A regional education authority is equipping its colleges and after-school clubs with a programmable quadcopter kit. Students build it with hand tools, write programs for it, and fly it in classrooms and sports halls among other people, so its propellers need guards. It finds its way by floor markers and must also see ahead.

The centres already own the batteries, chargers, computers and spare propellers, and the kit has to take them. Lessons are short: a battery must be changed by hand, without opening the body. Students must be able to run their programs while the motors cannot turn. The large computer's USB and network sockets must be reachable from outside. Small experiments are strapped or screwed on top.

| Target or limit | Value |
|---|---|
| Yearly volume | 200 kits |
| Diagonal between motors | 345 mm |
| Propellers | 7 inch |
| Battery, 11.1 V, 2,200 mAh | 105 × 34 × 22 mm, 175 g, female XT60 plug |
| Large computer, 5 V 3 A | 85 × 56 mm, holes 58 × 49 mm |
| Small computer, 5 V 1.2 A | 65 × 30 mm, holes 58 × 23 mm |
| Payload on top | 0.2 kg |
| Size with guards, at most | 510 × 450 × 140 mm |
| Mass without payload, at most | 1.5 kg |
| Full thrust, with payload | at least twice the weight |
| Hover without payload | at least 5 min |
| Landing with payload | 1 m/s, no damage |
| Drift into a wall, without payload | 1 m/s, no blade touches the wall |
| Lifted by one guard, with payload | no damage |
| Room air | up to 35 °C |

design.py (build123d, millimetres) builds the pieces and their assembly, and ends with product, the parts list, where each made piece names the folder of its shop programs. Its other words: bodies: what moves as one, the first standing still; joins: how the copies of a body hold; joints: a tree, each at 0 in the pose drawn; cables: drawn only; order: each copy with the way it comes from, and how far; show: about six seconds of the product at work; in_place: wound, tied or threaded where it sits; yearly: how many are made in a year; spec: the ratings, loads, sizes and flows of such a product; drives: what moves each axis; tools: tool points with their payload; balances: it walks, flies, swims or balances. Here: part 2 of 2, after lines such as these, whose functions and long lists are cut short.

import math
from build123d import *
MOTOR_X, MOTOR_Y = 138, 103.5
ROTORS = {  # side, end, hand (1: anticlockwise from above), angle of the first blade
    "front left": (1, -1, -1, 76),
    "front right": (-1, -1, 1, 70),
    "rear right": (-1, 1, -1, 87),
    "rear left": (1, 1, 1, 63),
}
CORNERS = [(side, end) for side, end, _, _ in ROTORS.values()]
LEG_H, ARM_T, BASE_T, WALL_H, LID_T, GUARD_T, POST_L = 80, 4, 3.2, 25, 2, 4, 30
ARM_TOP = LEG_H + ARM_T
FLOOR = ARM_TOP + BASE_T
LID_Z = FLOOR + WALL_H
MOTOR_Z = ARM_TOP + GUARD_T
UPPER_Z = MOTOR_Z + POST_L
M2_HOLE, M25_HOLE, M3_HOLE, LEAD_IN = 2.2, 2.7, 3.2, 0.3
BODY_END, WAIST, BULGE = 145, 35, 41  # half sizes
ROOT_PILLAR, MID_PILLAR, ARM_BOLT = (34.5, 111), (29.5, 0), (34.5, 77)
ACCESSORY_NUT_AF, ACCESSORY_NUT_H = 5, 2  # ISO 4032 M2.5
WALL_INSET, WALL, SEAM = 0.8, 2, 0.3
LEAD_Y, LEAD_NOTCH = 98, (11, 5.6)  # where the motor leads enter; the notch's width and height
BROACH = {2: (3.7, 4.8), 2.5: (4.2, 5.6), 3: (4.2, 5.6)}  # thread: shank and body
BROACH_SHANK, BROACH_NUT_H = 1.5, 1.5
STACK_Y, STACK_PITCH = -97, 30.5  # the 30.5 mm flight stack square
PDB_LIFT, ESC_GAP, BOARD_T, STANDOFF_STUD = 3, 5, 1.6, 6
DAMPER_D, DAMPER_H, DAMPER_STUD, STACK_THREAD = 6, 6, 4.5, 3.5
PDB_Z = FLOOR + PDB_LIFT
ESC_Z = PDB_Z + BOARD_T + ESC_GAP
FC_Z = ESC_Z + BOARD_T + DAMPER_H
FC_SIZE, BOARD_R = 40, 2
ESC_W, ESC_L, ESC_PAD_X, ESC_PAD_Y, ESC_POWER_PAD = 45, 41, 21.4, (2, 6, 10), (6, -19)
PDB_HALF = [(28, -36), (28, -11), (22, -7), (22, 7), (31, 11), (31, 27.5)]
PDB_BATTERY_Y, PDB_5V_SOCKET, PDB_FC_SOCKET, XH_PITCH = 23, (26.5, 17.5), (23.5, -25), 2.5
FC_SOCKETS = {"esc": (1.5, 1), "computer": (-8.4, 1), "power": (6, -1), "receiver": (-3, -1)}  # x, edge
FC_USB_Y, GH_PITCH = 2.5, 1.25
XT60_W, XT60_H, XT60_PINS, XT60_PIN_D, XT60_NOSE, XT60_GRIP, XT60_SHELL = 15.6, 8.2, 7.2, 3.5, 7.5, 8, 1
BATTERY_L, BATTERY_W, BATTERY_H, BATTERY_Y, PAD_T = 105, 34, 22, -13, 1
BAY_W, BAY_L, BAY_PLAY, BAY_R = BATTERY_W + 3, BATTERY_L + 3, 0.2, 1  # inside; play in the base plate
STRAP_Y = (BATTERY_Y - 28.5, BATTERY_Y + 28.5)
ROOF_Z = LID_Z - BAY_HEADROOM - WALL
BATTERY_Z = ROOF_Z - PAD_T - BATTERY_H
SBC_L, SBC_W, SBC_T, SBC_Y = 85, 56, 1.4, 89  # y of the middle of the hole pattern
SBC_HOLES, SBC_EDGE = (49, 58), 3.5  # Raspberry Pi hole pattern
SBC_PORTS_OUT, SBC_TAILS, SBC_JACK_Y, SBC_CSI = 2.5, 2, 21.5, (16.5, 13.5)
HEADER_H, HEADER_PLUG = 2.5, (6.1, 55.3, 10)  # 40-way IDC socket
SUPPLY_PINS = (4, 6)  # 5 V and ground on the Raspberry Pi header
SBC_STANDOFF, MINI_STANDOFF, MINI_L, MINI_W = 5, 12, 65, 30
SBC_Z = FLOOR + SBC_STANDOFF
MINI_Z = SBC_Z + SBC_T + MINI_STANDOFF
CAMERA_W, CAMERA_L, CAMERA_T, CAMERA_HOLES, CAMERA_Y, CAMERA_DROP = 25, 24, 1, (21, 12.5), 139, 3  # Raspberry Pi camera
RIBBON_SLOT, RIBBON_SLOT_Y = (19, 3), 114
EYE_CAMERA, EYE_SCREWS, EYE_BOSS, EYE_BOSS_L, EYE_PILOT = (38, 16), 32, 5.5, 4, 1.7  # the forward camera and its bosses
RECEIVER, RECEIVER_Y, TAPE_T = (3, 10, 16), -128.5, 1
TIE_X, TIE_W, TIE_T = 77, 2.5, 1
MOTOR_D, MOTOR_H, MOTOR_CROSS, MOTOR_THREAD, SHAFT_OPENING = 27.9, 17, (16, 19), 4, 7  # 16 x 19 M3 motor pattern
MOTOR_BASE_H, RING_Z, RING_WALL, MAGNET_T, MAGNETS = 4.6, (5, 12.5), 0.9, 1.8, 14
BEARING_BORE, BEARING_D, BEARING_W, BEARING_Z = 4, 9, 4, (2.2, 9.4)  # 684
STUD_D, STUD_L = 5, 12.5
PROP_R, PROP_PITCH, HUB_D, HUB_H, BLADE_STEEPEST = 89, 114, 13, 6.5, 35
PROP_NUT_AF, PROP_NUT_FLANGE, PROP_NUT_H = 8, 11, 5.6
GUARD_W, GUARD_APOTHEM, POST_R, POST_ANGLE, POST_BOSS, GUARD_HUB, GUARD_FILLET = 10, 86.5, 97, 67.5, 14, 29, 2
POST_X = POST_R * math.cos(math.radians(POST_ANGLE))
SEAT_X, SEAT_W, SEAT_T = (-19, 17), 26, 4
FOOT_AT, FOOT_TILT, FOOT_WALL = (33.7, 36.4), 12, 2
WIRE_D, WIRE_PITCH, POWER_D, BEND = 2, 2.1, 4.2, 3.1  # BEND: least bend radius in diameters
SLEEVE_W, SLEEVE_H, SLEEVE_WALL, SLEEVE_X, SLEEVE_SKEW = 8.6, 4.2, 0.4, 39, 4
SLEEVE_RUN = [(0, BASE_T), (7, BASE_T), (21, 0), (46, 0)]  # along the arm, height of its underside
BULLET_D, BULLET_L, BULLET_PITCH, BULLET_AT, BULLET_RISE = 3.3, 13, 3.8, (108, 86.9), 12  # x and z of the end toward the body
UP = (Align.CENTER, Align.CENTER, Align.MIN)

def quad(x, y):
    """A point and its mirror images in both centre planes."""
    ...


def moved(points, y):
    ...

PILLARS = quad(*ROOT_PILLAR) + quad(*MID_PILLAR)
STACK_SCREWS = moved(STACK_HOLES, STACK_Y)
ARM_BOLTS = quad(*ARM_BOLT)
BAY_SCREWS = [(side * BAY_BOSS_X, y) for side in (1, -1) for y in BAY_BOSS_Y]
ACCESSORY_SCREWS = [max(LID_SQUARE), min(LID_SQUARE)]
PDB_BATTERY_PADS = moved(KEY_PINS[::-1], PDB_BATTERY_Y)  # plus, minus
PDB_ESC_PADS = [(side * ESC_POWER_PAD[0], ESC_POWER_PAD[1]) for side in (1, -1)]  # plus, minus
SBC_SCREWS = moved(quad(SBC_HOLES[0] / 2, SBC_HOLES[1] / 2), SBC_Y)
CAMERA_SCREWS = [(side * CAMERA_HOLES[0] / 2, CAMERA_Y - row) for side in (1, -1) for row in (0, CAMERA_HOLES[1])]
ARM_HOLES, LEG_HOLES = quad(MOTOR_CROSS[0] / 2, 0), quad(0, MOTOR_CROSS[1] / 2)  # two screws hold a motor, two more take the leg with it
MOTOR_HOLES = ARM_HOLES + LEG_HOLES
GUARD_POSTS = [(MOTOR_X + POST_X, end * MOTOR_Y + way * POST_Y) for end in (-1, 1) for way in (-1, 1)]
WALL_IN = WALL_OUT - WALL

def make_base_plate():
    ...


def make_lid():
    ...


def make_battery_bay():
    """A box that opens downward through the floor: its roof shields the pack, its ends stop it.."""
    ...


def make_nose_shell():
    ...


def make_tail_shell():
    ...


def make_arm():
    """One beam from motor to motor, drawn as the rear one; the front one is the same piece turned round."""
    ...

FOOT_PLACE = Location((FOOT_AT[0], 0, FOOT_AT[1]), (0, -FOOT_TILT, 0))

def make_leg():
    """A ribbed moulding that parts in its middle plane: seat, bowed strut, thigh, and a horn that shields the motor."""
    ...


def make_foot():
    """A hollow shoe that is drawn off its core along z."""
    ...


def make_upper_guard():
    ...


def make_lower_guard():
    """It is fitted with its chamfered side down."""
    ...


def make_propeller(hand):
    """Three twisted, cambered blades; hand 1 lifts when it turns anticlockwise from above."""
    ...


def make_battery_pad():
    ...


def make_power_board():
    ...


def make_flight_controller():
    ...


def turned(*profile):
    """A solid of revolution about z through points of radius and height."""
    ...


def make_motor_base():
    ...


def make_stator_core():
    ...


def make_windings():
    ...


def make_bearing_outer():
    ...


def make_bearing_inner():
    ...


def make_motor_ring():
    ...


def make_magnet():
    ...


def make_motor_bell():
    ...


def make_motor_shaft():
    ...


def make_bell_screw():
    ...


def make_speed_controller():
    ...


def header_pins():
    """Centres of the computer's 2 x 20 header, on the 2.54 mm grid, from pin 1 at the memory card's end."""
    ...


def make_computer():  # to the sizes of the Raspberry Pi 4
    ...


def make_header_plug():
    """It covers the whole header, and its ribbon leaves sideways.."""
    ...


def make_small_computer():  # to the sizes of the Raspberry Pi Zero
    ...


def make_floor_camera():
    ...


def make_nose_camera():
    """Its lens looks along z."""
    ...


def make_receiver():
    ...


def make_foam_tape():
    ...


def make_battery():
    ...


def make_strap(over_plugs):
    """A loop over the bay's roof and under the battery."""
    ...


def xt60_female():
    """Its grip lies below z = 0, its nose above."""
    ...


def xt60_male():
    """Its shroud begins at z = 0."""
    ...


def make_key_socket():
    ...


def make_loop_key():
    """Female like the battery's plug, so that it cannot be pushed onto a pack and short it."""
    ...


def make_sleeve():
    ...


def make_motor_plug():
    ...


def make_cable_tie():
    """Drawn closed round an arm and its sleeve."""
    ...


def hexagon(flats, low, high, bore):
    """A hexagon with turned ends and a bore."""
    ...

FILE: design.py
def hexagon_standoff(d, length, flats, depth, stud=0):
    """A brass standoff, tapped from both ends or with a stud at the lower one."""
    with BuildPart() as standoff:
        Cylinder(0.59 * flats, length, align=UP)
        chamfer(standoff.edges().filter_by(GeomType.CIRCLE), 0.08 * flats)
        with BuildSketch():
            RegularPolygon(flats / 2, 6, major_radius=False, rotation=30)
        extrude(amount=length, mode=Mode.INTERSECT)
        with Locations((0, 0, length - depth)):
            Cylinder(d / 2, depth, align=UP, mode=Mode.SUBTRACT)
        if stud:
            add(turned((0, 0), (0, -stud), (d / 2 - LEAD_IN, -stud), (d / 2, LEAD_IN - stud), (d / 2, 0)))
        else:
            Cylinder(d / 2, depth, align=UP, mode=Mode.SUBTRACT)
    return standoff.part


def broaching_standoff(d, height):
    """A nut or standoff for laminate: its knurled shank, below z = 0, cuts its way into a drilled hole."""
    shank, body = (size / 2 for size in BROACH[d])
    return turned((d / 2, -BROACH_SHANK), (shank - 0.2, -BROACH_SHANK), (shank, 0.2 - BROACH_SHANK), (shank, 0), (body, 0), (body, height), (d / 2, height))


def screw(d, length, head):
    """ISO 4762 "cap", ISO 7380 "button", ISO 7045 "pan" or a "tapping" screw; its shank points to -z."""
    across, high = {"cap": (d * 11 / 6, d), "button": (d * 1.9, d * 0.55), "pan": (d * 2, d * 0.8), "tapping": (d * 1.9, d * 0.83)}[head]
    point = (0.2, d * 0.8) if head == "tapping" else (d * 0.38, d * 0.12)
    with BuildPart() as body:
        with BuildSketch(Plane.XZ):
            with BuildLine():
                shoulder = (across / 2, high * {"cap": 0.9, "button": 0.15}.get(head, 0.45))
                crown = (across * {"cap": 0.45, "button": 0.22}.get(head, 0.3), high)
                Polyline(crown, (0, high), (0, -length), (point[0], -length), (d / 2, point[1] - length), (d / 2, 0), (across / 2, 0), shoulder)
                SagittaArc(crown, shoulder, across * (0.005 if head == "cap" else 0.035))
            make_face()
        revolve(axis=Axis.Z)
        with BuildSketch(Plane.XY.offset(high)):
            if head in ("cap", "button"):
                RegularPolygon(1.25 if head == "cap" else (d - 1) / 2, 6, major_radius=False)
            else:
                Rectangle(d * 0.95, d * 0.22)
                Rectangle(d * 0.22, d * 0.95)
        extrude(amount=-high * 0.58, mode=Mode.SUBTRACT)
    return body.part


def make_propeller_nut():
    bore = STUD_D / 2
    with BuildPart() as nut:
        add(turned((bore, 0), (PROP_NUT_FLANGE / 2, 0), (PROP_NUT_FLANGE / 2, 0.7), (PROP_NUT_AF / 2 - 0.3, 1.6), (PROP_NUT_AF / 2 - 0.3, PROP_NUT_H - 0.6), (PROP_NUT_AF / 2 - 0.9, PROP_NUT_H), (bore, PROP_NUT_H)))
        add(hexagon(PROP_NUT_AF, 0.5, PROP_NUT_H - 1.4, STUD_D))
    return nut.part


def make_damper():
    """Rubber between a stud and a tapped cap."""
    r, thread, floor = DAMPER_D / 2, 1.5, DAMPER_H - STACK_THREAD
    return turned((0, -DAMPER_STUD), (thread - LEAD_IN, -DAMPER_STUD), (thread, LEAD_IN - DAMPER_STUD), (thread, 0), (r, 0), (r, DAMPER_H), (thread, DAMPER_H), (thread, floor), (0, floor))


# ---------------------------------------------------------------- places

def on(points, z, down=False):
    """Places at these points; down turns a screw or nut over."""
    return [Location((x, y, z), (180 * down, 0, 0)) for x, y in points]


def at_motor(side, end, z=MOTOR_Z):
    return Location((side * MOTOR_X, end * MOTOR_Y, z), (0, 0, 90 - 90 * side))


def at_rotor(name, z=0):
    side, end, _, angle = ROTORS[name]
    return Location((side * MOTOR_X, end * MOTOR_Y, MOTOR_Z + z), (0, 0, angle))


def at_bullet(side, end, k):
    """Plug k (-1, 0 or 1) of a motor; its z points toward the motor."""
    return Location((side * BULLET_AT[0], end * (MOTOR_Y + k * BULLET_PITCH), BULLET_AT[1]), (0, side * (90 - BULLET_RISE), 0))


CLOCKWISE, ANTICLOCKWISE = ([name for name, rotor in ROTORS.items() if rotor[2] == hand] for hand in (-1, 1))
POSTS = [(side * x, y) for side in (1, -1) for x, y in GUARD_POSTS]
MOTOR_SCREWS, LEG_SCREWS = ([(side * MOTOR_X + x, end * MOTOR_Y + y) for side, end in CORNERS for x, y in holes] for holes in (ARM_HOLES, LEG_HOLES))
MINI_SCREWS, SBC_ONLY_SCREWS = ([point for point in SBC_SCREWS if point[0] * side > 0] for side in (1, -1))
PHASES = [(side, end, k) for side, end in CORNERS for k in (-1, 0, 1)]
MINI_X = (SBC_W - MINI_W) / 2
EYE_Y, EYE_Z = EYE_BOSS_L - WALL_IN, FLOOR + WALL_H / 2
SIDE_IN = WAIST - WALL_INSET - WALL
RECEIVER_Z = LID_Z - 1.5 - RECEIVER[2] / 2
PLUG_Y, PLUG_Z = STRAP_Y[0] + XT60_NOSE / 2, BATTERY_Z - XT60_H / 2  # where the battery's plugs meet
CAMERA_Z = ARM_TOP - CAMERA_DROP - CAMERA_T

if __name__ == "__main__":
    arm, leg, foot, lower_guard, upper_guard = make_arm(), make_leg(), make_foot(), make_lower_guard(), make_upper_guard()
    motor_base, core, windings, bell, motor_ring, magnet = make_motor_base(), make_stator_core(), make_windings(), make_motor_bell(), make_motor_ring(), make_magnet()
    shaft, bell_screw, outer_ring, inner_ring = make_motor_shaft(), make_bell_screw(), make_bearing_outer(), make_bearing_inner()
    clockwise, anticlockwise, propeller_nut = make_propeller(-1), make_propeller(1), make_propeller_nut()
    sleeve, tie, motor_plug, damper = make_sleeve(), make_cable_tie(), make_motor_plug(), make_damper()
    pillar, post = hexagon_standoff(3, WALL_H, 5.5, 8), hexagon_standoff(3, POST_L, 5.5, 8)
    stack_standoff, mini_standoff = hexagon_standoff(3, ESC_GAP, 5.5, STACK_THREAD, STANDOFF_STUD), hexagon_standoff(2.5, MINI_STANDOFF, 5, 6, STANDOFF_STUD)
    arm_nut, accessory_nut, pdb_standoff = broaching_standoff(3, BROACH_NUT_H), hexagon(ACCESSORY_NUT_AF, 0, ACCESSORY_NUT_H, 2.5), broaching_standoff(3, PDB_LIFT)
    sbc_standoff, camera_standoff = broaching_standoff(2.5, SBC_STANDOFF), broaching_standoff(2, CAMERA_DROP)
    cap_8, cap_10, accessory_screw = screw(3, 8, "cap"), screw(3, 10, "cap"), screw(2.5, 5, "button")
    button_4, button_8, button_10, button_12, button_16 = (screw(3, length, "button") for length in (4, 8, 10, 12, 16))
    pan_m25_5, pan_m2_5, tapping_22, tapping_29 = screw(2.5, 5, "pan"), screw(2, 5, "pan"), screw(2.2, 6.5, "tapping"), screw(2.9, 9.5, "tapping")
    key_place = Location((0, STACK_Y, PDB_Z - XT60_GRIP - XT60_NOSE))
    plug_place = Location((0, PLUG_Y, PLUG_Z), (90, 0, 180))  # the square end takes the red lead

    assembly = Compound(children=[
        Location((0, 0, ARM_TOP)) * make_base_plate(),  # Base plate-1
        Location((0, 0, LID_Z)) * make_lid(),  # Lid-1
        Location((0, 0, FLOOR)) * make_nose_shell(),  # Nose shell-1
        Location((0, 0, FLOOR)) * make_tail_shell(),  # Tail shell-1
        *[Location((0, 0, LEG_H), (0, 0, turn)) * arm for turn in (180, 0)],  # Arm
        *[at_motor(*corner, 0) * leg for corner in CORNERS],  # Leg
        *[at_motor(*corner, 0) * FOOT_PLACE * foot for corner in CORNERS],  # Foot
        *[Location((0, 0, MOTOR_Z), (180, 0, turn)) * lower_guard for turn in (0, 180)],  # Lower guard
        *[Location((0, 0, UPPER_Z), (0, 0, turn)) * upper_guard for turn in (0, 180)],  # Upper guard
        *[place * post for place in on(POSTS, MOTOR_Z)],  # Guard post
        *[place * cap_10 for place in on(POSTS, ARM_TOP, True) + on(POSTS, UPPER_Z + GUARD_T)],  # Guard screw
        *[place * pillar for place in on(PILLARS, FLOOR)],  # Pillar
        *[place * button_12 for place in on(quad(*ROOT_PILLAR), LEG_H, True)],  # Root pillar screw
        *[place * button_8 for place in on(quad(*MID_PILLAR), ARM_TOP, True)],  # Middle pillar screw
        *[place * cap_8 for place in on(PILLARS, LID_Z + LID_T)],  # Lid screw
        *[place * accessory_nut for place in on(ACCESSORY_SCREWS, LID_Z, True)],  # Accessory nut
        *[place * accessory_screw for place in on(ACCESSORY_SCREWS, LID_Z + LID_T)],  # Accessory screw
        *[place * button_10 for place in on(ARM_BOLTS, LEG_H, True)],  # Arm bolt
        *[place * arm_nut for place in on(ARM_BOLTS, FLOOR)],  # Arm nut
        *[at_motor(*corner) * motor_base for corner in CORNERS],  # Motor base
        *[at_motor(*corner) * core for corner in CORNERS],  # Stator core
        *[at_motor(*corner) * windings for corner in CORNERS],  # Stator windings
        *[at_motor(*corner, MOTOR_Z + z) * outer_ring for corner in CORNERS for z in BEARING_Z],  # Bearing outer ring
        *[at_rotor(name, z) * inner_ring for name in ROTORS for z in BEARING_Z],  # Bearing inner ring
        *[at_rotor(name) * bell for name in ROTORS],  # Motor bell
        *[at_rotor(name) * motor_ring for name in ROTORS],  # Rotor ring
        *[at_rotor(name) * Rot(0, 0, 360 * k / MAGNETS) * magnet for name in ROTORS for k in range(MAGNETS)],  # Magnet
        *[at_rotor(name) * shaft for name in CLOCKWISE],  # Left-hand motor shaft
        *[at_rotor(name) * shaft for name in ANTICLOCKWISE],  # Right-hand motor shaft
        *[at_rotor(name) * bell_screw for name in ROTORS],  # Bell retainer
        *[place * button_12 for place in on(MOTOR_SCREWS, LEG_H, True)],  # Motor screw
        *[place * button_16 for place in on(LEG_SCREWS, LEG_H - SEAT_T, True)],  # Leg screw
        *[at_rotor(name, MOTOR_H) * clockwise for name in CLOCKWISE],  # Clockwise propeller
        *[at_rotor(name, MOTOR_H) * anticlockwise for name in ANTICLOCKWISE],  # Anticlockwise propeller
        *[at_rotor(name, MOTOR_H + HUB_H) * propeller_nut for name in CLOCKWISE],  # Black propeller nut
        *[at_rotor(name, MOTOR_H + HUB_H) * propeller_nut for name in ANTICLOCKWISE],  # Red propeller nut
        *[Location((side * SLEEVE_X, end * LEAD_Y, ARM_TOP), (0, 0, 90 - 90 * side + side * end * SLEEVE_SKEW)) * sleeve for side, end in CORNERS],  # Sleeve
        *[Location((side * TIE_X, 0, LEG_H), (0, 0, 90 - 90 * end)) * tie for side, end in CORNERS],  # Cable tie
        *[at_bullet(*phase) * motor_plug for phase in PHASES],  # Motor plug
        *[place * pdb_standoff for place in on(STACK_SCREWS, FLOOR)],  # Power board standoff
        Location((0, STACK_Y, PDB_Z)) * make_power_board(),  # Power board-1
        key_place * make_key_socket(),  # Key socket-1
        key_place * make_loop_key(),  # Loop key-1
        *[place * stack_standoff for place in on(STACK_SCREWS, PDB_Z + BOARD_T)],  # Stack spacer
        Location((0, STACK_Y, ESC_Z)) * make_speed_controller(),  # Speed controller-1
        *[place * damper for place in on(STACK_SCREWS, ESC_Z + BOARD_T)],  # Damper
        Location((0, STACK_Y, FC_Z)) * make_flight_controller(),  # Flight controller-1
        *[place * button_4 for place in on(STACK_SCREWS, FC_Z + BOARD_T)],  # Stack screw
        *[place * camera_standoff for place in on(CAMERA_SCREWS, ARM_TOP, True)],  # Floor camera standoff
        Location((0, CAMERA_Y, CAMERA_Z)) * make_floor_camera(),  # Floor camera-1
        *[place * pan_m2_5 for place in on(CAMERA_SCREWS, CAMERA_Z, True)],  # Floor camera screw
        *[place * sbc_standoff for place in on(SBC_SCREWS, FLOOR)],  # Computer spacer
        Location((0, SBC_Y, SBC_Z)) * make_computer(),  # Computer-1
        Location((0, SBC_Y, SBC_Z + SBC_T + HEADER_H)) * make_header_plug(),  # Header plug-1
        *[place * pan_m25_5 for place in on(SBC_ONLY_SCREWS, SBC_Z + SBC_T)],  # Computer screw
        *[place * mini_standoff for place in on(MINI_SCREWS, SBC_Z + SBC_T)],  # Computer standoff
        Location((MINI_X, SBC_Y, MINI_Z + SBC_T), (0, 180, 0)) * make_small_computer(),  # Small computer-1
        *[place * pan_m25_5 for place in on(MINI_SCREWS, MINI_Z + SBC_T)],  # Small computer screw
        Location((0, EYE_Y, EYE_Z), (90, 0, 0)) * make_nose_camera(),  # Nose camera-1
        *[Location((x, EYE_Y + CAMERA_T, EYE_Z), (-90, 0, 0)) * tapping_22 for x, _ in quad(EYE_SCREWS / 2, 0)],  # Nose camera screw
        Location((-SIDE_IN, RECEIVER_Y, RECEIVER_Z)) * make_foam_tape(),  # Foam tape-1
        Location((TAPE_T - SIDE_IN, RECEIVER_Y, RECEIVER_Z)) * make_receiver(),  # Receiver-1
        Location((0, BATTERY_Y, ARM_TOP)) * make_battery_bay(),  # Battery bay-1
        *[place * tapping_29 for place in on(BAY_SCREWS, ARM_TOP, True)],  # Bay screw
        Location((0, BATTERY_Y, ROOF_Z - PAD_T)) * make_battery_pad(),  # Battery pad-1
        Location((0, BATTERY_Y, BATTERY_Z)) * make_battery(),  # Battery-1
        Location((0, STRAP_Y[0], BATTERY_Z)) * make_strap(True),  # Plug strap-1
        Location((0, STRAP_Y[1], BATTERY_Z)) * make_strap(False),  # Battery strap-1
        plug_place * xt60_female(),  # Battery plug-1
        plug_place * xt60_male(),  # Pigtail plug-1
    ])


# ---------------------------------------------------------------- cables

def lead(d, colour, *corners):
    """A cable along straight runs, joined by bends of its least radius."""
    points = [Vector(corner) for corner in corners]
    ways = [(b - a).normalized() for a, b in zip(points, points[1:])]
    through = [(points[0], ways[0])]
    for point, before, after in zip(points[1:], ways, ways[1:]):
        tangent = BEND * d * math.tan(math.radians(before.get_angle(after)) / 2)
        through += [(point - before * tangent, before), (point + after * tangent, after)]
    through.append((points[-1], ways[-1]))
    return {"d": d, "finish": colour + " rubber", "through": [["frame", [round(v, 2) for v in point], [round(v, 3) for v in way]] for point, way in through]}


def phase_lead(side, end, k):
    """Phase wire k (-1, 0 or 1) from a motor through its plug and the sleeve to its pad on the speed controller."""
    skew, across, pad_z = math.radians(SLEEVE_SKEW), k * WIRE_PITCH, ESC_Z + BOARD_T + WIRE_D / 2 + 0.1
    in_sleeve = lambda along, high: (SLEEVE_X + along * math.cos(skew), end * (LEAD_Y + along * math.sin(skew) + across), ARM_TOP + high + SLEEVE_H / 2)
    plug, port, low = at_bullet(1, end, k), MOTOR_Z + MOTOR_BASE_H / 2, FLOOR + SLEEVE_H / 2
    on_plug = lambda along: tuple((plug * Pos(0, 0, along)).position)
    route = [(MOTOR_X - MOTOR_D / 2 + 0.9, plug.position.Y, port), on_plug((port - BULLET_AT[1]) / math.sin(math.radians(BULLET_RISE))), on_plug(-2),
             *[in_sleeve(*point) for point in SLEEVE_RUN[:0:-1]]]
    if end < 0:
        pad_y = STACK_Y - ESC_PAD_Y[k + 1]
        route += [in_sleeve(-3, BASE_T), (ESC_PAD_X + 5, pad_y, pad_z), (ESC_PAD_X, pad_y, pad_z)]
    else:  # beside the computer, then along the battery bay, one above the other, and round the middle pillar
        turn, stacked, lane, high, pad_y = 31.7 - across, low + WIRE_PITCH - across, WALL_LANE - WIRE_PITCH + across, pad_z + 1, STACK_Y + ESC_PAD_Y[1 - k]
        route += [in_sleeve(turn - SLEEVE_X, BASE_T), (turn, 86, low), (31.2 - 0.75 * across, 77, stacked - 0.5 + 0.25 * across), (WALL_LANE, 68, stacked),
                  (WALL_LANE, 26, stacked), (BAY_LANE, 8, stacked), (BAY_LANE, -8, stacked), (WALL_LANE, -26, stacked), (WALL_LANE, -42 - 3 * k, stacked),
                  (lane, -63 - 3 * k, high), (lane + 1.6, pad_y, high), (ESC_PAD_X, pad_y, pad_z)]
    return lead(WIRE_D, "black", *[(side * x, y, z) for x, y, z in route])


def pad(point, z=PDB_Z + BOARD_T):
    """A point of the power board, in the product."""
    return (point[0], STACK_Y + point[1], z)


def socket(name, out=0, aside=0):
    """The mouth of a socket on the flight controller, or a point in front of it."""
    x, edge = FC_SOCKETS[name]
    return (x + aside, STACK_Y + edge * (FC_SIZE / 2 + out), FC_Z + BOARD_T + 1.5)


def battery_leads(k, colour):
    """Plus (k = 0) or minus (1): from the pack's end round under it to its plug, and from the pigtail's plug up to the power board."""
    (x, y, z), back, radius = pad(PDB_BATTERY_PADS[k], PDB_Z), BATTERY_Y + BATTERY_L / 2, BEND * POWER_D + 0.1
    high, grip = BATTERY_Z + 15, PLUG_Y + XT60_GRIP
    low = high - 2 * radius
    return [lead(POWER_D, colour, (x, back, high), (x, back + radius, high), (x, back + radius, low), (x, grip + 40, low), (x, grip + 6, PLUG_Z), (x, grip, PLUG_Z)),
            lead(POWER_D, colour, (x, PLUG_Y - XT60_NOSE - XT60_GRIP, PLUG_Z), (x, y, PLUG_Z), (x, y, z))]


def five_volt_lead(side, k, colour):
    """From a socket of the power board to the computer's header plug (side -1) or the small computer's pads (1); minus dips under plus beside the battery bay."""
    apart, pin_x = side * (0.5 - k) * 1.5, PDB_5V_SOCKET[0] + side * (0.5 - k) * XH_PITCH
    mouth, socket_z, top = STACK_Y + PDB_HALF[-1][1], PDB_Z + BOARD_T + 3, MINI_Z + SBC_T + 0.7
    (end_x, end_y), level = moved(header_pins(), SBC_Y)[SUPPLY_PINS[k] - 1], LEAD_Z - 1.5 * k
    route = [(pin_x, mouth - 4, socket_z), (pin_x, mouth + 3, socket_z), (BAY_LANE + apart, mouth + 16, level), (BAY_LANE - apart, 12, level)]
    if side < 0:
        route += [(BAY_LANE - apart, 45, HEADER_Z), (16 - apart, 57, HEADER_Z), (16 - apart, end_y, HEADER_Z), (HEADER_SIDE, end_y, HEADER_Z)]
    else:  # it lies face down, so its header is on the other side
        route += [(29 - apart, 45, top), (29 - apart, end_y - 4, top), (-end_x, end_y, top)]
    return lead(1.4, colour, *[(side * x, y, z) for x, y, z in route])


def controller_lead(k, colour):
    """From the flight controller down to the power board, pin to pin between two JST GH sockets; minus dips under plus."""
    x, y, top = pad(PDB_FC_SOCKET, PDB_Z + BOARD_T + 4.2)
    start, y = socket("power", 0, (k - 0.5) * GH_PITCH), y + (0.5 - k) * GH_PITCH
    level = start[2] - 1.5 * k
    return lead(0.8, colour, start, (start[0], y, level), (x, y, level), (x, y, top))


POLES = list(enumerate(("red", "black")))
WALL_LANE, BAY_LANE, LEAD_Z = SIDE_IN - 1.4, BAY_W / 2 + WALL + 2, FLOOR + 14  # where leads run beside the battery bay
HEADER_SIDE, HEADER_Z = (SBC_HOLES[0] - HEADER_PLUG[0]) / 2, SBC_Z + SBC_T + HEADER_H + 7
ESC_SOCKET = (FC_SOCKETS["esc"][0], STACK_Y + ESC_L / 2, ESC_Z + BOARD_T + 1.5)
SBC_FRONT, CSI = SBC_Y - SBC_HOLES[1] / 2 - SBC_EDGE, (SBC_CSI[0], SBC_Y + SBC_CSI[1], SBC_Z + SBC_T + 5.5)
RIBBON_X, RIBBON_Z, MINI_END = 13.8, CAMERA_Z + CAMERA_T + 1.3, SBC_Y + MINI_L / 2

# ---------------------------------------------------------------- the product

MOTOR = "brushless outrunner motor 2206, 2400 KV, 11.1 V 30 A, shaft 5"
KV, VOLTS, RATED_A, PEAK_A = 2400, 11.1, 15, 30
PEAK_VOLTS = 7.4  # across a motor that draws PEAK_A with its propeller
BATTERY_PEAK_A = 4 * PEAK_A * PEAK_VOLTS / VOLTS
TORQUE_PER_A = 60 / (2 * math.pi * KV)


def copies(name, count, first=1):
    return [f"{name}-{k}" for k in range(first, first + count)]


def thread(d, pitch, low, high, at=(0, 0), male=False, left=False):
    return {"male": male, "d": d, "pitch": pitch, "from": [*at, low], "to": [*at, high], "left": left}


def brass_standoff(d, pitch, length, flats, depth, grams, stud=0):
    lower = thread(d, pitch, 0, -stud, male=True) if stud else thread(d, pitch, 0, depth)
    kind = f" + {stud}, male-female" if stud else ", female-female"
    return {"bought": f"hexagon standoff M{d} x {length}{kind}, {flats} across flats, brass", "material": "brass", "finish": "brass", "grams": grams,
            "threads": [lower, thread(d, pitch, length, length - depth)]}


def broaching(kind, d, pitch, height, grams):
    return {"bought": f"broaching {kind} for laminate, M{d} x {height}, knurled shank, tinned steel", "material": "steel", "finish": "zinc steel", "grams": grams,
            "threads": [thread(d, pitch, height, -BROACH_SHANK)]}


def unit(name, material, finish, grams, **more):
    return {"bought": name, "material": material, "finish": finish, "grams": grams, **more}


def black(standard):
    return {"bought": standard, "finish": "blackened steel"}


def stator(k):
    return [f"Motor base-{k}", f"Stator core-{k}", f"Stator windings-{k}", *copies("Bearing outer ring", 2, 2 * k - 1)]


def handed(name, clockwise_piece, anticlockwise_piece):
    """The copy on a rotor of a piece that comes in two hands."""
    piece, pair = (clockwise_piece, CLOCKWISE) if name in CLOCKWISE else (anticlockwise_piece, ANTICLOCKWISE)
    return f"{piece}-{pair.index(name) + 1}"


def rotor(k, name):
    return [f"Motor bell-{k}", f"Rotor ring-{k}", handed(name, "Left-hand motor shaft", "Right-hand motor shaft"), f"Bell retainer-{k}", *copies("Bearing inner ring", 2, 2 * k - 1), *copies("Magnet", MAGNETS, MAGNETS * (k - 1) + 1)]


def propeller_and_nut(name):
    return [handed(name, "Clockwise propeller", "Anticlockwise propeller"), handed(name, "Black propeller nut", "Red propeller nut")]


def put(pieces, way=(0, 0, 1), travel=40):
    return {"put": pieces, "from": list(way), "travel": travel}


def spin(turns, seconds):
    return {"move": {f"{name} rotor": 360 * turns * hand for name, (_, _, hand, _) in ROTORS.items()}, "seconds": seconds, "steady": True}


BELOW = (0, 0, -1)
NUMBERED = list(enumerate(ROTORS, 1))
TOP_INSERTS = copies("Arm nut", 4) + copies("Power board standoff", 4) + copies("Computer spacer", 4)
STUD_THREAD, NUT_THREAD = (STUD_D, 0.8, MOTOR_H + 5, MOTOR_H + STUD_L), (STUD_D, 0.8, 0, PROP_NUT_H)  # M5, handed so that a propeller's drag tightens its nut

product = {
    "name": "Programmable educational quadcopter kit, 345 mm, with propeller guards",
    "yearly": 200,
    "pieces": {
        "Base plate": {"folder": "base_plate", "material": "FR4", "finish": "#232427 plastic"},  # bare glass-epoxy laminate under black mask, like the arms
        "Lid": {"folder": "lid", "material": "phenolic laminate", "finish": "#2c2d32 plastic"},
        "Arm": {"folder": "arm", "material": "FR4", "finish": "#1c1d20 plastic"},
        "Battery bay": {"folder": "battery_bay", "material": "PA12", "finish": "#202124 plastic"},
        "Nose shell": {"folder": "nose_shell", "material": "PA12", "finish": "#202124 plastic"},
        "Tail shell": {"folder": "tail_shell", "material": "PA12", "finish": "#202124 plastic"},
        "Leg": {"folder": "leg", "material": "PC", "finish": "#18191d plastic"},
        "Foot": {"folder": "foot", "material": "PC", "finish": "#18191d plastic"},
        "Lower guard": {"folder": "lower_guard", "material": "PC", "finish": "clear"},
        "Upper guard": {"folder": "upper_guard", "material": "PC", "finish": "clear"},
        "Battery pad": {"folder": "battery_pad", "material": "foam", "finish": "black rubber"},
        "Power board": {"folder": "power_board", "material": "FR4", "finish": "green plastic"},
        "Flight controller": {"folder": "flight_controller", "material": "FR4", "finish": "green plastic"},
        "Motor base": unit(MOTOR, "aluminium 7075", "#d0342c paint", 4.6, threads=[thread(3, 0.5, 0, MOTOR_THREAD, hole) for hole in MOTOR_HOLES]),
        "Stator core": unit(MOTOR, "electrical steel", "dark grey paint", 6.8),
        "Stator windings": unit(MOTOR, "copper", "copper", 5.4),
        "Bearing outer ring": unit(MOTOR, "bearing steel", "steel", 0.7),
        "Bearing inner ring": unit(MOTOR, "bearing steel", "steel", 0.3),
        "Motor bell": unit(MOTOR, "aluminium 7075", "#d0342c paint", 2.2),
        "Rotor ring": unit(MOTOR, "steel", "black paint", 4.4),
        "Magnet": unit(MOTOR, "neodymium", "chrome", 0.3),
        "Left-hand motor shaft": unit(MOTOR, "steel", "steel", 2.5, threads=[thread(*STUD_THREAD, male=True, left=True)]),
        "Right-hand motor shaft": unit(MOTOR, "steel", "steel", 2.5, threads=[thread(*STUD_THREAD, male=True)]),
        "Bell retainer": unit(MOTOR, "steel", "steel", 0.2),
        "Clockwise propeller": unit("three-blade propeller 7 x 4.5 inch, clockwise, bore 5", "PC", "#3a3d48 plastic", 6.5),
        "Anticlockwise propeller": unit("three-blade propeller 7 x 4.5 inch, anticlockwise, bore 5", "PC", "#3a3d48 plastic", 6.5),
        "Black propeller nut": unit("flanged nylon-insert nut M5, left-hand thread, aluminium, black", "aluminium", "black paint", 0.6, threads=[thread(*NUT_THREAD, left=True)]),
        "Red propeller nut": unit("flanged nylon-insert nut M5, aluminium, red", "aluminium", "#d0342c paint", 0.6, threads=[thread(*NUT_THREAD)]),
        "Speed controller": unit("four-in-one brushless speed controller 4 x 35 A, 7 to 17 V, with battery current sensor, speed telemetry and stall protection, 30.5 mm holes", "FR4", "black plastic", 13),
        "Computer": unit("single-board computer 85 x 56, 5 V 3 A, with 16 GB card", "FR4", "#1f7a3c plastic", 46),
        "Small computer": unit("single-board computer 65 x 30, 5 V 1.2 A", "FR4", "#1f7a3c plastic", 11),
        "Header plug": unit("polarised IDC socket, 2 x 20 ways, 2.54 mm, 2 A a way", "PA6", "black plastic", 4),
        "Floor camera": unit("camera module 25 x 24, 8 megapixel, ribbon socket", "FR4", "#1f7a3c plastic", 3),
        "Nose camera": unit("camera module 38 x 16, wide angle, ribbon socket", "FR4", "#0c0c0e plastic", 3),
        "Receiver": unit("radio receiver 2.4 GHz, 5 V, ceramic aerial, sleeved", "FR4", "blue plastic", 1),
        "Foam tape": unit("double-sided foam tape, 1 mm", "foam", "grey rubber", 0.05),
        "Battery": unit("lithium polymer battery pack 3S, 11.1 V, 2200 mAh, 60C, with 12 AWG leads and balance lead", "lithium polymer", "#2456a6 plastic", 175),
        "Battery strap": unit("hook-and-loop battery strap 16 x 160", "fabric", "black fabric", 2, flexible=True),
        "Plug strap": unit("hook-and-loop strap 16 x 180", "fabric", "black fabric", 2, flexible=True),
        "Battery plug": unit("XT60 plug, female, 60 A, 180 A peak", "PA6", "yellow plastic", 3.5),
        "Pigtail plug": unit("XT60 plug, male, 60 A, 180 A peak", "PA6", "yellow plastic", 3.5),
        "Key socket": unit("XT60 upright board socket, male, 60 A, 180 A peak", "PA6", "yellow plastic", 4),
        "Loop key": unit("XT60 loop key (bridged isolator plug), female, with pull flange, 60 A, 180 A peak", "PA6", "yellow plastic", 8),
        "Sleeve": unit("braided polyester sleeve, 6 mm", "fabric", "#c3d62b plastic", 0.6, flexible=True),
        "Cable tie": unit("cable tie 2.5 x 100, nylon, 80 N", "pa66", "black plastic", 0.3, flexible=True),
        "Motor plug": unit("gold-plated bullet connector pair, 2.5 mm, 30 A, in heat-shrink tube", "brass", "black plastic", 0.4),
        "Damper": unit(f"rubber damping standoff M3, {DAMPER_D} x {DAMPER_H}, stud and tapped hole", "rubber", "blue rubber", 0.7,
                       threads=[thread(3, 0.5, 0, -DAMPER_STUD, male=True), thread(3, 0.5, DAMPER_H, DAMPER_H - STACK_THREAD)]),
        "Guard post": brass_standoff(3, 0.5, POST_L, 5.5, 8, 5.9),
        "Pillar": brass_standoff(3, 0.5, WALL_H, 5.5, 8, 4.8),
        "Stack spacer": brass_standoff(3, 0.5, ESC_GAP, 5.5, STACK_THREAD, 1.2, STANDOFF_STUD),
        "Computer standoff": brass_standoff(2.5, 0.45, MINI_STANDOFF, 5, 6, 2.1, STANDOFF_STUD),
        "Arm nut": broaching("nut", 3, 0.5, BROACH_NUT_H, 0.3),
        "Power board standoff": broaching("standoff", 3, 0.5, PDB_LIFT, 0.5),
        "Computer spacer": broaching("standoff", 2.5, 0.45, SBC_STANDOFF, 0.9),
        "Floor camera standoff": broaching("standoff", 2, 0.4, CAMERA_DROP, 0.4),

        # Lid screws are plain. The other M3 screws carry a nylon patch (DIN 267-28) and are seated with this much above the patch's running torque:
        # arm, pillar and motor screws, whose heads bear on glass laminate, 0.5 N m (830 N each, 5 MPa on the guard's hub); leg screws 0.15 N m (250 N)
        # and guard screws 0.12 N m (200 N), about 15 MPa on polycarbonate. Listed as plain
        "Guard screw": black("ISO4762 M3x10"),
        "Lid screw": black("ISO4762 M3x8"),
        "Accessory screw": {"bought": "ISO7380 M2.5x5", "finish": "zinc steel"},  # with a nylon patch too, seated with 0.2 N m
        "Accessory nut": {"bought": "ISO4032 M2.5", "finish": "zinc steel"},
        "Root pillar screw": black("ISO7380 M3x12"),
        "Middle pillar screw": black("ISO7380 M3x8"),
        "Arm bolt": black("ISO7380 M3x10"),
        "Motor screw": black("ISO7380 M3x12"),
        "Leg screw": black("ISO7380 M3x16"),
        "Stack screw": black("ISO7380 M3x4"),
        "Computer screw": black("ISO7045 M2.5x5"),
        "Small computer screw": black("ISO7045 M2.5x5"),
        "Floor camera screw": black("ISO7045 M2x5"),
        "Nose camera screw": black("TAPPING 2.2x6.5"),
        "Bay screw": black("TAPPING 2.9x9.5"),
    },
    "bodies": {"frame": ["Base plate-1"], **{f"{name} propeller": rotor(k, name) + propeller_and_nut(name) for k, name in NUMBERED}},
    "joins": [
        *[[f"Foot-{k}", f"Leg-{k}", "glue"] for k, _ in NUMBERED],
        *[[insert, "Base plate-1", "press"] for insert in TOP_INSERTS + copies("Floor camera standoff", 4)],
        ["Battery pad-1", "Battery bay-1", "glue"],  # self-adhesive
        # Hook and loop: the straps open by hand under the floor, the plugs hang free to be parted, and the pack drops out; the lid stays on
        *[[strap, held, "tie"] for strap in ("Battery strap-1", "Plug strap-1") for held in ("Battery-1", "Battery bay-1")],
        *[["Plug strap-1", plug, "tie"] for plug in ("Battery plug-1", "Pigtail plug-1")],
        *[[f"Cable tie-{k}", held, "tie"] for k, (_, end) in enumerate(CORNERS, 1) for held in ("Arm-1" if end < 0 else "Arm-2", f"Sleeve-{k}")],
        ["Foam tape-1", "Nose shell-1", "glue"],
        ["Receiver-1", "Foam tape-1", "glue"],
        ["Key socket-1", "Power board-1", "solder"],
        ["Loop key-1", "Key socket-1", "press"],
        ["Battery plug-1", "Pigtail plug-1", "press"],
        ["Header plug-1", "Computer-1", "press"],
    ],
    "joints": [{"name": f"{name} rotor", "type": "hinge", "on": "frame", "moves": f"{name} propeller", "at": [side * MOTOR_X, end * MOTOR_Y, MOTOR_Z + MOTOR_H / 2], "axis": [0, 0, 1]}
               for name, (side, end, _, _) in ROTORS.items()],
    # speed is that of the bare motor. With its propeller it hovers at 8,500 rpm on 12 A with the payload, and gives 8.7 N at 13,500 rpm on 30 A.
    # At the battery's 80 A, with the pack sagged to 9.3 V, all four give 31 N: 2.2 times the laden weight.
    "drives": [{"joint": f"{name} rotor", "by": [f"Stator core-{k}", f"Rotor ring-{k}"], "rated": round(TORQUE_PER_A * RATED_A, 3), "peak": round(TORQUE_PER_A * PEAK_A, 3), "speed": round(KV * VOLTS * 6)}
               for k, name in NUMBERED],
    "tools": [{"on": "Lid-1", "at": [0, 0, LID_Z + LID_T], "payload_kg": 0.2}],  # strapped through the lid's slots
    "balances": True,
    # Battery rail, 11.1 V, 19 A in hover, 80 A at most: pack > XT60 plugs under the floor > 80 A fuse on the power board > loop key under the nose > speed controller, on 12 AWG silicone leads (88 A).
    #   The flight controller reads the speed controller's shunt and holds the battery's current to 80 A, and after 5 s to 60 A: the plugs' lasting rating, and 75% of the fuse's.
    #   Pulling the loop key cuts the drives alone, so programs are written and tried with dead motors; in flight the transmitter's kill switch stops them. The battery's plug cuts everything.
    #   Low voltage switches nothing off, and the speed controller's cut-off is disabled: the power board's buzzer sounds below 10.1 V, and the flight controller lands after 10 s below 10.2 V.
    # Motors, 15 A rated each: one 35 A channel of the speed controller, three 0.75 mm2 phase wires and their bullet plugs. No brakes or encoders: it brakes and commutates electrically.
    #   Each channel's duty is capped at 7.4 V over the measured battery voltage, where the propeller takes 30 A; a motor whose reported speed falls behind its duty is throttled back.
    # 5 V rail A, 5 A: battery plug > 5 A fuse > first regulator of the power board > two JST XH sockets > header plug of the computer (3 A) and pads of the small computer (1.2 A), which feed the cameras.
    #   Both take 5 V on pin 4 and ground on pin 6; the header plug doubles them on pins 2 and 9. A 47 uF capacitor behind the 5 A fuse damps the surge when the battery is plugged in with the key out.
    # 5 V rail B, 3 A: battery plug > 2 A fuse > second regulator > two-way JST GH lead, which fits no signal socket > flight controller alone, which feeds the receiver.
    # 3.3 V, 0.3 A: regulator on the flight controller > processor, gyroscope with accelerometer, barometer.
    # Signals: eight-way ribbon to the speed controller (four throttles, current, voltage, telemetry); serial leads to the receiver and the computer. The two computers talk by radio.
    #   The three serial sockets (JST SH) share one pin-out: 5 V (open on the computer's), ground, send, receive. A TVS array guards the flight controller's USB socket.
    #   The computer's USB and network sockets open through the tail; both memory cards pull out into the well behind the battery, from below.
    "cables": [
        *[phase_lead(*phase) for phase in PHASES],
        *[cable for k, colour in POLES for cable in battery_leads(k, colour)],
        *[lead(POWER_D, colour, pad(PDB_ESC_PADS[k]), pad(PDB_ESC_PADS[k], ESC_Z)) for k, colour in POLES],
        *[five_volt_lead(side, k, colour) for side in (-1, 1) for k, colour in POLES],
        *[controller_lead(k, colour) for k, colour in POLES],
        lead(0.8, "white", ESC_SOCKET, (ESC_SOCKET[0], socket("esc", 5)[1], ESC_SOCKET[2]), socket("esc", 5), socket("esc")),
        lead(1.4, "white", socket("receiver"), socket("receiver", 5.5), (-14, RECEIVER_Y, LID_Z - 2.5), (TAPE_T + RECEIVER[0] - SIDE_IN, RECEIVER_Y, LID_Z - 2.5)),
        lead(1.4, "blue", (-HEADER_SIDE, 73, HEADER_Z), (-13.5, 73, HEADER_Z), (-13.5, 57, HEADER_Z), (-BAY_LANE, 45, HEADER_Z + 2.5), (-BAY_LANE, -46, HEADER_Z + 2.5),
             (-BAY_LANE, -56, socket("computer")[2]), socket("computer", 8), socket("computer")),
        lead(0.3, "white", (0, CAMERA_Y + 2 - CAMERA_L, RIBBON_Z), (0, RIBBON_SLOT_Y, RIBBON_Z), (0, RIBBON_SLOT_Y, FLOOR + 1.4), (RIBBON_X, SBC_FRONT + 5, FLOOR + 1.4), (RIBBON_X, SBC_FRONT - 1.2, FLOOR + 1.4),
             (RIBBON_X, SBC_FRONT - 1.2, CSI[2] + 2), (RIBBON_X, SBC_FRONT + 8, CSI[2] + 2), (*CSI[:2], CSI[2] + 2), CSI),
        lead(0.3, "white", (7, EYE_Y + CAMERA_T + 0.7, EYE_Z + 2), (7, EYE_Y + CAMERA_T + 0.7, LID_Z - 1), (7, -70, LID_Z - 1), (MINI_X, -50, LID_Z - 4), (MINI_X, MINI_END + 2.5, LID_Z - 4),
             (MINI_X, MINI_END + 2.5, MINI_Z - 0.7), (MINI_X, MINI_END, MINI_Z - 0.7)),
    ],
    "order": [  # the speed controller comes with its leads soldered on; they are laid and plugged in as their boards go in, and the steps name only the pieces
        {"put": ["Base plate-1"]},
        put(TOP_INSERTS),
        put(copies("Floor camera standoff", 4), BELOW),
        put(copies("Arm", 2), BELOW),
        put(copies("Arm bolt", 4), BELOW),
        put(copies("Pillar", 6)),
        put(copies("Root pillar screw", 4) + copies("Middle pillar screw", 2), BELOW),
        put(copies("Lower guard", 2)),
        *[put(stator(k) + rotor(k, name)) for k, name in NUMBERED],
        put(copies("Motor screw", 8), BELOW),
        put(copies("Leg", 4), BELOW),
        put(copies("Leg screw", 8), BELOW, 80),
        *[put([f"Foot-{k}"], (side * math.tan(math.radians(FOOT_TILT)), 0, -1), 20) for k, (side, _) in enumerate(CORNERS, 1)],
        {"group": "bay", "steps": [{"put": ["Battery bay-1"]}, put(["Battery pad-1"], BELOW)]},
        put(["@bay"]),
        put(copies("Bay screw", 4), BELOW),
        {"group": "power board", "steps": [{"put": ["Power board-1"]}, put(["Key socket-1"], BELOW)]},
        put(["@power board"]),
        put(copies("Stack spacer", 4)),
        put(["Speed controller-1"]),
        put(copies("Damper", 4)),
        put(["Flight controller-1"]),
        put(copies("Stack screw", 4)),
        put(copies("Sleeve", 4)),
        put(copies("Motor plug", 12)),
        {"put": copies("Cable tie", 4), "in_place": "tied"},
        {"group": "nose", "steps": [{"put": ["Nose shell-1"]}, put(["Nose camera-1"], (0, 1, 0)), put(copies("Nose camera screw", 2), (0, 1, 0)),
                                    put(["Foam tape-1"], (1, 0, 0), 10), put(["Receiver-1"], (1, 0, 0), 10)]},
        put(["@nose"]),
        put(["Tail shell-1"]),
        put(["Floor camera-1"], BELOW),
        put(copies("Floor camera screw", 4), BELOW),
        put(["Computer-1"]),
        put(copies("Computer screw", 2) + copies("Computer standoff", 2)),
        put(["Header plug-1"]),
        put(["Small computer-1"]),
        put(copies("Small computer screw", 2)),
        {"group": "lid", "steps": [{"put": ["Lid-1"]}, put(copies("Accessory screw", 2)), put(copies("Accessory nut", 2), BELOW)]},
        put(["@lid"]),
        put(copies("Lid screw", 6)),
        put(copies("Guard post", 8)),
        put(copies("Guard screw", 8), BELOW),
        put(copies("Clockwise propeller", 2) + copies("Anticlockwise propeller", 2)),
        put(copies("Black propeller nut", 2) + copies("Red propeller nut", 2)),
        put(copies("Upper guard", 2)),
        put(copies("Guard screw", 8, 9)),
        put(["Battery-1"], BELOW),
        {"group": "battery plugs", "steps": [{"put": ["Pigtail plug-1"]}, put(["Battery plug-1"], (0, 1, 0), 15)]},
        put(["@battery plugs"], BELOW),
        {"put": ["Battery strap-1", "Plug strap-1"], "in_place": "tied"},  # threaded through the bay's roof before the lid goes on, and closed here
        put(["Loop key-1"], BELOW, 20),
    ],
    "show": [spin(0.5, 1.5), spin(2, 1.5), spin(8, 3)],
    "spec": {
        "grams": 1080,
        "size": [459, 401, 125],
        "volts": VOLTS,
        "loads": [
            {"on": "Arm-1", "newtons": 10, "way": [0, 0, 1], "at": [MOTOR_X, -MOTOR_Y, ARM_TOP]},  # a rotor's full thrust
            {"on": "Foot-1", "newtons": 25, "way": [0, 0, 1], "at": [MOTOR_X + FOOT_AT[0] + 5, -MOTOR_Y, 0]},  # a landing at 1 m/s, with payload
            {"on": "Lower guard-1", "newtons": 60, "way": [-1, 0, 0], "at": [MOTOR_X + GUARD_APOTHEM, -MOTOR_Y, MOTOR_Z]},  # a bump into a wall
            {"on": "Upper guard-1", "newtons": 14, "way": [0, 0, 1], "at": [MOTOR_X + POST_X, 0, UPPER_Z]},  # picked up by a guard
        ],
    },
}
